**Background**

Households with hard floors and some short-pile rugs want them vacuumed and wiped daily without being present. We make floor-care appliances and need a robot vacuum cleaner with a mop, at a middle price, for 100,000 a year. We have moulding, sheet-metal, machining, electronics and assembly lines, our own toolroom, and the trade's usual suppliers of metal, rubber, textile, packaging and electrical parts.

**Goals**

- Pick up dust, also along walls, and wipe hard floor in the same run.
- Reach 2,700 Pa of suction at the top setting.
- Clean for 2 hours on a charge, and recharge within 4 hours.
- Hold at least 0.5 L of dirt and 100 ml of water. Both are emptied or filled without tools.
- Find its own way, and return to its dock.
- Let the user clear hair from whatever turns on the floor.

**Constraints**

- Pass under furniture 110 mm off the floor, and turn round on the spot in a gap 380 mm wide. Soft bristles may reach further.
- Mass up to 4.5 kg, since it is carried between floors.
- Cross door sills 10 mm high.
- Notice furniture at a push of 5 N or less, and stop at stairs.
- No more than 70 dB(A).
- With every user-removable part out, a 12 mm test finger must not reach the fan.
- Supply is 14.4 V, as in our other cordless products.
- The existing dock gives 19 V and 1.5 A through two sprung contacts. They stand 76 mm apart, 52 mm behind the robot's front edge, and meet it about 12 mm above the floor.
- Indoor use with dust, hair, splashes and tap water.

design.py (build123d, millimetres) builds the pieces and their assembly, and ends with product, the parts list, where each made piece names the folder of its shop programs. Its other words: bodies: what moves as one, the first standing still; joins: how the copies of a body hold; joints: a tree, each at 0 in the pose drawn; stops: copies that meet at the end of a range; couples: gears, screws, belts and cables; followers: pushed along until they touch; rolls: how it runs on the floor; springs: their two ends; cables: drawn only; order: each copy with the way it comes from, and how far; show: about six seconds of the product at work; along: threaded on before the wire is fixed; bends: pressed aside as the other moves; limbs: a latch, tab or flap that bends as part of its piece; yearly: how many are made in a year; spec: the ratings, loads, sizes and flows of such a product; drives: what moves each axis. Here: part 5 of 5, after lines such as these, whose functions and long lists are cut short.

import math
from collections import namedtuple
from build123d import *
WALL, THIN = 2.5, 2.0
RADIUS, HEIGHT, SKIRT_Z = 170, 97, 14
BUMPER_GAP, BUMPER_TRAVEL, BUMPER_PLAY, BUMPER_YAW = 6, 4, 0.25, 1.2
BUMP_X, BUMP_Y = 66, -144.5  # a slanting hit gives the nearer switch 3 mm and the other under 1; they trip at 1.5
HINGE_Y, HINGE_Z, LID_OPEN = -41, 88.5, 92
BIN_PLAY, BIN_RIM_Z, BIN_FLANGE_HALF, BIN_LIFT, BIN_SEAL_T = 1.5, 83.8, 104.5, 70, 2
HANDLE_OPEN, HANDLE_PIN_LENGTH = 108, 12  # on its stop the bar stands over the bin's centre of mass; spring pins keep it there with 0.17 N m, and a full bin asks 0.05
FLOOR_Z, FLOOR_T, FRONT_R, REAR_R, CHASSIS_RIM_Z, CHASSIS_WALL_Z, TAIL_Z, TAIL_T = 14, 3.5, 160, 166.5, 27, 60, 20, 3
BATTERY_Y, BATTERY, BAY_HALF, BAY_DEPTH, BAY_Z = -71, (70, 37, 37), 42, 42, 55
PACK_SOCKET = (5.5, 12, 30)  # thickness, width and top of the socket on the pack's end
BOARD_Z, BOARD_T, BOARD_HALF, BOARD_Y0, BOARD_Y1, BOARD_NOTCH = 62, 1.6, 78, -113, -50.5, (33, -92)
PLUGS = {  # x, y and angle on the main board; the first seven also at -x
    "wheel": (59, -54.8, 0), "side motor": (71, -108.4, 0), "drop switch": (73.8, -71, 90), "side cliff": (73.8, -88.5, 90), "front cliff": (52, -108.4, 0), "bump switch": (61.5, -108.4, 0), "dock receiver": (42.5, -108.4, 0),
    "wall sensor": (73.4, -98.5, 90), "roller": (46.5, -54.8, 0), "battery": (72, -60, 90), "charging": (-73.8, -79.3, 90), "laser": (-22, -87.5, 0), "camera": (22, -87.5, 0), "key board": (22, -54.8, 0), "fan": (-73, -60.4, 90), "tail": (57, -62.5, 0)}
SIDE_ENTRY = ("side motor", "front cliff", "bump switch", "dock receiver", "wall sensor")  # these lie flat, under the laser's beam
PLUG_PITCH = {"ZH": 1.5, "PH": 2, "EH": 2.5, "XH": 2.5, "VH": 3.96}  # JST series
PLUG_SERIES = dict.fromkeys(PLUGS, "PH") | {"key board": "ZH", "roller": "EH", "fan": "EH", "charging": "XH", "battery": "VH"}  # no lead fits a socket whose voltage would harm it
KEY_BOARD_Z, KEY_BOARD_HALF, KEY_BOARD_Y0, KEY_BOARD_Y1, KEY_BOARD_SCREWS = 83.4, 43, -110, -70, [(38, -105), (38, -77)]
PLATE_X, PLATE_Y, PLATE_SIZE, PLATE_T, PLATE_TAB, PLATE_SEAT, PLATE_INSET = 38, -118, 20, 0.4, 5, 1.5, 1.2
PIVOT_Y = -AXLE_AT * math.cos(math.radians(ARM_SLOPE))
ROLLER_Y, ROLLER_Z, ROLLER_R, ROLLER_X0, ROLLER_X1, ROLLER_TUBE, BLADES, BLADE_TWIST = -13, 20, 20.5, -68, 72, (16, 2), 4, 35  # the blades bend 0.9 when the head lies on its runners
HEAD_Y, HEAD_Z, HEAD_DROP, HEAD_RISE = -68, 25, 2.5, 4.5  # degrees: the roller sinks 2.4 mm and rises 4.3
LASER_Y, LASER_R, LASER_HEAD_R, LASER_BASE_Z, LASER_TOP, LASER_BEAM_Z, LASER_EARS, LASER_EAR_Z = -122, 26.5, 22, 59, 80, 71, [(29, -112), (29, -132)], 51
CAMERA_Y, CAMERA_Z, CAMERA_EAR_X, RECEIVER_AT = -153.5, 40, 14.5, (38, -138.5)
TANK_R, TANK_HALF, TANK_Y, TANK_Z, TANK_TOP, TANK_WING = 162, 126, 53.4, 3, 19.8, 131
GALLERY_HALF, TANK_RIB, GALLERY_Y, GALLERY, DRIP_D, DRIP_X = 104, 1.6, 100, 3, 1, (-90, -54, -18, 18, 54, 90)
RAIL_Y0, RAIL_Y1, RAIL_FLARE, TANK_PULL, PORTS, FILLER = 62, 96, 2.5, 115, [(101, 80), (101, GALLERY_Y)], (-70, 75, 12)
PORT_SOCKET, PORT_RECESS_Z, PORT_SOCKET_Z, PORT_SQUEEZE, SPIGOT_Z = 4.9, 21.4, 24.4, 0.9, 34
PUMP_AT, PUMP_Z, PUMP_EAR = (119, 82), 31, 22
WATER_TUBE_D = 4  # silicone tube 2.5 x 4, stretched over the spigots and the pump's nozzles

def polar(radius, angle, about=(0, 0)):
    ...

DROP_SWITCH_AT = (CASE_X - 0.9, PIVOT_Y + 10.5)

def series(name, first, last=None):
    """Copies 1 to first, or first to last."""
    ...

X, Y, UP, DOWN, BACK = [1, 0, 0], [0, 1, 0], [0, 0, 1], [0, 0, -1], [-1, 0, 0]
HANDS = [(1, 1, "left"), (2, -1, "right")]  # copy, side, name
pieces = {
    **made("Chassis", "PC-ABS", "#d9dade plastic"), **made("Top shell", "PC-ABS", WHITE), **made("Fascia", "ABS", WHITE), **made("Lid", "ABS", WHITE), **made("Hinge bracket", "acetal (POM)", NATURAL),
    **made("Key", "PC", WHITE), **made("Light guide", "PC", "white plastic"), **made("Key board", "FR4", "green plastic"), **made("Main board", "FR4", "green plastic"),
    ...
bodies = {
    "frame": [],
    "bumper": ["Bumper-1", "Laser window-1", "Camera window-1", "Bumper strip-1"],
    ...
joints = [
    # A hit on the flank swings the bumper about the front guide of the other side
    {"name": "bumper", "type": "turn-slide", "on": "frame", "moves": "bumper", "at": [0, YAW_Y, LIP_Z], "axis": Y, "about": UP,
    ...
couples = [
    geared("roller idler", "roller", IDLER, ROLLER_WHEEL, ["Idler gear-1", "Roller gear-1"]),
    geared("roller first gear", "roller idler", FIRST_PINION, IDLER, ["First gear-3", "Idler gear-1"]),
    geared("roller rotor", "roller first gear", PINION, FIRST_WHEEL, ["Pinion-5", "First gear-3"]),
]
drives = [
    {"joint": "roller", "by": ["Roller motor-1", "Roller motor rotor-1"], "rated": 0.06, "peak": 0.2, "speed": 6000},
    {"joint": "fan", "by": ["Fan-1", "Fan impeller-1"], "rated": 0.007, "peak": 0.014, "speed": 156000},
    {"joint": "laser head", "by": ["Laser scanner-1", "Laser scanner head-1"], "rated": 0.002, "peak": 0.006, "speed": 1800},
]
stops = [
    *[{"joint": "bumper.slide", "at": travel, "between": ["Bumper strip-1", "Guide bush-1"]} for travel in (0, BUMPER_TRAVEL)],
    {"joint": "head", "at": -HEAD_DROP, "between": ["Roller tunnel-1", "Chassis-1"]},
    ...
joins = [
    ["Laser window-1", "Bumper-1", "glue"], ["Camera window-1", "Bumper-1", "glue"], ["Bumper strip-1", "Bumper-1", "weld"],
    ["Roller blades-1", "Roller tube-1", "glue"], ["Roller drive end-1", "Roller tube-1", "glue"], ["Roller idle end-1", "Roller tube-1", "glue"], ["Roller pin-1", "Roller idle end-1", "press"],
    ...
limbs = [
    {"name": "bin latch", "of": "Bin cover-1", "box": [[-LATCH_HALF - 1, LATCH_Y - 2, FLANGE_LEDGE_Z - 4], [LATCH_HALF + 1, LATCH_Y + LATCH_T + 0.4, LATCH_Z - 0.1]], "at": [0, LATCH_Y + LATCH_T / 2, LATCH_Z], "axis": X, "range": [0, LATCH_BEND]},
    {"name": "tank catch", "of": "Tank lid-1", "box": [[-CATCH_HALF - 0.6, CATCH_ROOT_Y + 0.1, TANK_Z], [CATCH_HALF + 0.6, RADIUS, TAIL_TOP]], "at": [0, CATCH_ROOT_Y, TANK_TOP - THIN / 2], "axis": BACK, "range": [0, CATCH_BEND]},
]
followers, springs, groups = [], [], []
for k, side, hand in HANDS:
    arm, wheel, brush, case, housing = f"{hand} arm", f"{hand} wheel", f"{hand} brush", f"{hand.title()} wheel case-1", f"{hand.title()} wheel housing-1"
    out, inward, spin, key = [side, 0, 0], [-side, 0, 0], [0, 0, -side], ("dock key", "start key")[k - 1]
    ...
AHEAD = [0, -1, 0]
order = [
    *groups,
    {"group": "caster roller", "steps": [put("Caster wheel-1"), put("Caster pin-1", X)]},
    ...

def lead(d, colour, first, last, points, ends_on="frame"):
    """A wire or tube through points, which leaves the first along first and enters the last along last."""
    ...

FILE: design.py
def loom(plug, d, colours, last, *points, side=1, pin=0, pins=None, ends_on="frame"):
    """Cores that leave a plug's pins on the main board, one colour each, and run on as a bundle through points."""
    (x, y, angle), pitch, colours = PLUGS[plug], PLUG_PITCH[PLUG_SERIES[plug]], colours.split()
    first, height = (Vector(polar(1, angle - 90)), 2.5) if plug in SIDE_ENTRY else (Vector(UP), 2)
    start, row = Vector(side * x, y, BOARD_Z + BOARD_T + height) + 2 * first, Vector(polar(1, angle))
    path = [start, *[Vector(side * x, y, z) for x, y, z in points]]
    sections, beside = [], row
    for before, point, after in zip(path, path[1:], [*path[2:], path[-1]]):
        way = (after - before).normalized()
        beside = (beside - way * beside.dot(way)).normalized()
        sections.append(Plane(point, x_dir=beside, z_dir=way))
    count, spread = len(colours), d / 2 / math.sin(math.pi / max(len(colours), 2))
    return [lead(d, colour, first, (side * last[0], *last[1:]), [start + row * pitch * (pin + k - ((pins or count) - 1) / 2), *[section.from_local_coords(polar(spread, 180 + 360 * k / count)) for section in sections]], ends_on) for k, colour in enumerate(colours)]


# Rails: pack 14.4 V, 6.7 A with all drives at their peaks, behind an 8 A slow fuse and a main switch; the start key closes it, and the controller holds it.
# 5 V 2 A and 3.3 V 2 A from two buck converters; the dock also feeds the 3.3 V, so the robot starts there with a flat pack. Off, the board draws nothing.
# Charge input 19 V 1.5 A from the plates: a charger chip gives the pack 1.3 A up to 16.8 V, pre-charges it, watches its thermistor and ends on the taper.
# Wheel motors: a DRV8870 bridge each, limited to 0.6 A (0.6 N m), on the wheel loom, which also carries the encoder's 3.3 V, its two signals and ground.
# Roller (2 A peak), side motors (0.5 A) and pump (0.2 A): low-side switches with flyback diodes, on a pair each.
# Shunts tell the controller of a jammed wheel, roller or side brush; each side motor also has a resettable fuse. The key board runs on 3.3 V.
# Fan, 1.8 A: its own driver, on four wires (14.4 V, ground, PWM, speed). Laser (serial) and camera (USB) go to the navigation computer, on a switched 5 V.
# Cliff, wall and dock sensors: a switched 3.3 V on three wires each. Bump, drop and reed switches and keys go to the controller's pins, the speaker to an amplifier.
# There are no brakes and no stop button: a key, a dropped wheel or a missing bin stops all drives, and the watchdog drops the main switch.
PAIR, CONTACT, SIGNAL, SERIAL = "red black", "blue black", "red black white", "red black green white"
TO_PLATE = (80, -83, 76), (85, -86, 67), (78, -83, 57), (62, -82, 42), (55, -87, 29), (54, -98, 21.4), (54, -107, 21), (44, -111, 21.5), (PLATE_X, -106.5, 17.9)
looms = [
    *[cores for _, side, hand in HANDS for cores in (
        loom("wheel", 1, "red black orange yellow green brown", X, (57, -48.5, 77.5), (54, -40, 70), (50, -41, 59), (54, -50, 53.5), (65.3, PIVOT_Y, 53.5), side=side, ends_on=f"{hand} arm"),
        loom("side motor", 1.1, PAIR, DOWN, (73, -118, 65.8), (82, -121, 64.5), (89, -113, 63.5), (90, -104.5, 61), (90, -102.3, 54.5), side=side),
        loom("drop switch", 0.9, CONTACT, DOWN, (77, -67, 81), (90, -56, 82), (98, -44, 79), (DROP_SWITCH_AT[0], -37, 68.5), side=side),
        loom("side cliff", 0.9, SIGNAL, DOWN, (84, -87, 78), (108, -78, 70), (138, -60, 58), (147, -40, 42), (147.7, -33, 29.5), side=side),
        loom("front cliff", 0.9, SIGNAL, DOWN, (52, -118, 65), (52, -127, 57), (51, -137, 46), (47.5, -141, 37), (46, -141.8, 29.5), side=side),
        loom("bump switch", 0.9, CONTACT, DOWN, (61.5, -118, 65), (62, -127, 57), (65, -136, 42), (BUMP_X, BUMP_Y + 6, 24), side=side),
        loom("dock receiver", 0.9, SIGNAL, DOWN, (42.5, -118, 65.4), (41.5, -128, 62), (39, -141, 59), (RECEIVER_AT[0], -145, 50.5), side=side),
    )],
    loom("wall sensor", 0.9, SIGNAL, DOWN, (86, -98, 65.6), (108, -96, 58), (120, -91.5, 48), (122, -90.5, 39.5)),
    loom("roller", 1.3, PAIR, X, (46.5, -48.5, 77), (46, -42, 69), (39, -38, 59), (31, -29, 55), (34, -21, 54), (43.2, -19.9, 54.1), ends_on="head"),
    # Its loop lets the pack down through the hatch to be unplugged
    loom("battery", 1.7, "red white black", DOWN, (80, -61, 81), (89, -63, 71), (83, -67.5, 58), (71, -71, 52), (66, -72, 38), (58.5, -72, 30), (51, -71, 38), (50.5, -71, 48), (45, -71, 54.5), (39, -71, 52.5),
         ((BATTERY[0] + PACK_SOCKET[0]) / 2, BATTERY_Y, FLOOR_Z + WALL + PACK_SOCKET[2])),
    loom("charging", 1.3, "red", DOWN, (-62, -76, 77), (0, -68, 78), (62, -78, 77), *TO_PLATE, pins=2),
    loom("charging", 1.3, "black", DOWN, *[(-x, y, z) for x, y, z in TO_PLATE], pin=1, pins=2),
    loom("laser", 0.9, SERIAL, DOWN, (-24, -93, 77.5), (-24, -101, 70), (-18.5, -105.6, LASER_BASE_Z)),
    loom("camera", 0.9, SERIAL, DOWN, (25, -93, 77), (29, -104, 68), (31, -122, 58), (24, -142, 57), (10, -152, 57), (3, CAMERA_Y, 50.5)),
    # Its loop lets the top shell be lifted to be unplugged
    loom("key board", 0.8, "red black blue grey yellow green", AHEAD, (21, -58, 76), (14, -74, 73), (-8, -82, 73), (-34, -78, 73), (-43, -66, 80), (-30, -58, 84), (-9, -57, 86), (0, -64, 87), (0, KEY_BOARD_Y1 - 4, 86.5)),
    loom("fan", 1.2, "red black blue yellow", DOWN, (-84, -56, 82), (-118, -44, 81), (-127, -20, 79), (-127, 40, 79), (-118, 88, 77), (-90, 114, 77), (-60, 137, 76), (-20, 149, 79), (-3, 149, 69.7)),
    loom("tail", 1, PAIR, DOWN, (66, -62, 82), (92, -53, 84.5), (118, -44, 81), (124, -20, 78), (124, 40, 78), (122, 62, 64), (PUMP_AT[0], 70, 45), pins=7),
    loom("tail", 0.9, CONTACT, DOWN, (66, -64, 82), (92, -56, 84.5), (120, -46, 81), (127, -20, 78), (127, 40, 78), (116, 94, 72), (92, 111, 66), (70, 123, 50), (53, 120, 30.5), pin=2, pins=7),
    loom("tail", 0.9, "green white", DOWN, (66, -66, 82), (92, -59, 84.5), (122, -48, 81), (130, -20, 78), (130, 40, 78), (118, 96, 75), (93, 114, 73), (78, 134, 71), (72, 141, 61), pin=4, pins=7),
]
cables = [
    *[core for cores in looms for core in cores],
    # Silicone tubes from the tank to the pump, and on to the drip gallery
    lead(WATER_TUBE_D, "grey", UP, DOWN, [(*PORTS[0], SPIGOT_Z), (99, 60, 66), (110, 63, 76), (120, 77, 71), (PUMP_AT[0], PUMP_AT[1] + 6, PUMP_Z + 20)]),
    lead(WATER_TUBE_D, "grey", UP, DOWN, [(*PORTS[1], SPIGOT_Z), (93, 107, 65), (100, 101, 75), (112, 93, 71), (PUMP_AT[0], PUMP_AT[1] + 13, PUMP_Z + 20)]),
]
flows = [
    # From the floor through bin, filter and fan into the hood; the air goes on through the silencer and the holes in the shell
    {"of": "air", "bar": 0.027, "in": [0, ROLLER_Y + 17, FLOOR_Z], "out": [-60, 130, 45], "bore": 5},
    # From the tank to the pump's tube, and from its other tube to a drip hole
    {"of": "water", "bar": 0.02, "in": [0, FILLER[1], TANK_Z + 8], "out": [*PORTS[0], SPIGOT_Z - 1], "bore": 1.2},
    {"of": "water", "bar": 0.02, "in": [*PORTS[1], SPIGOT_Z - 1], "out": [DRIP_X[0], GALLERY_Y, TANK_Z + 8], "bore": 0.8},
]

CLEANING = {"left brush": 720, "right brush": 720, "roller": 1440, "fan": 2880, "laser head": 720}

product = {
    "name": "Robot vacuum cleaner and mop",
    "yearly": 100000,
    "pieces": pieces,
    "bodies": bodies,
    "joins": joins,
    "joints": joints,
    "stops": stops,
    "couples": couples,
    "followers": followers,
    "springs": springs,
    "drives": drives,
    "limbs": limbs,
    "bends": [["Inlet bellows-1", "Roller tunnel-1"], ["Inlet gasket-1", "Bin-1"], ["Fan gasket-1", "Filter frame-1"], *[[seal, "Tank lid-1"] for seal in series("Port seal", 2)]],
    "rolls": {"along": AHEAD, "wheels": [["left wheel", "Tyre-1"], ["right wheel", "Tyre-2"], ["caster wheel", "Caster wheel-1"]]},
    "cables": cables,
    "order": order,
    "show": [
        {"move": {"roll": 450, **CLEANING}, "seconds": 2.5, "steady": True},
        {"move": {"bumper.slide": BUMPER_TRAVEL, "head": HEAD_RISE}, "seconds": 0.3},
        {"move": {"bumper.slide": 0, "head": 0, "roll": 300, "caster swivel": 180}, "seconds": 0.9},
        {"move": {"lid": LID_OPEN}, "seconds": 0.9},
        {"move": {"bin handle": HANDLE_OPEN}, "seconds": 0.5},
        {"move": {"bin": BIN_LIFT}, "seconds": 0.9},
    ],
    "spec": {"size": [2 * RADIUS, 2 * RADIUS, HEIGHT], "grams": 3860, "volts": 14.4, "run_hours": 2, "flows": flows},
}
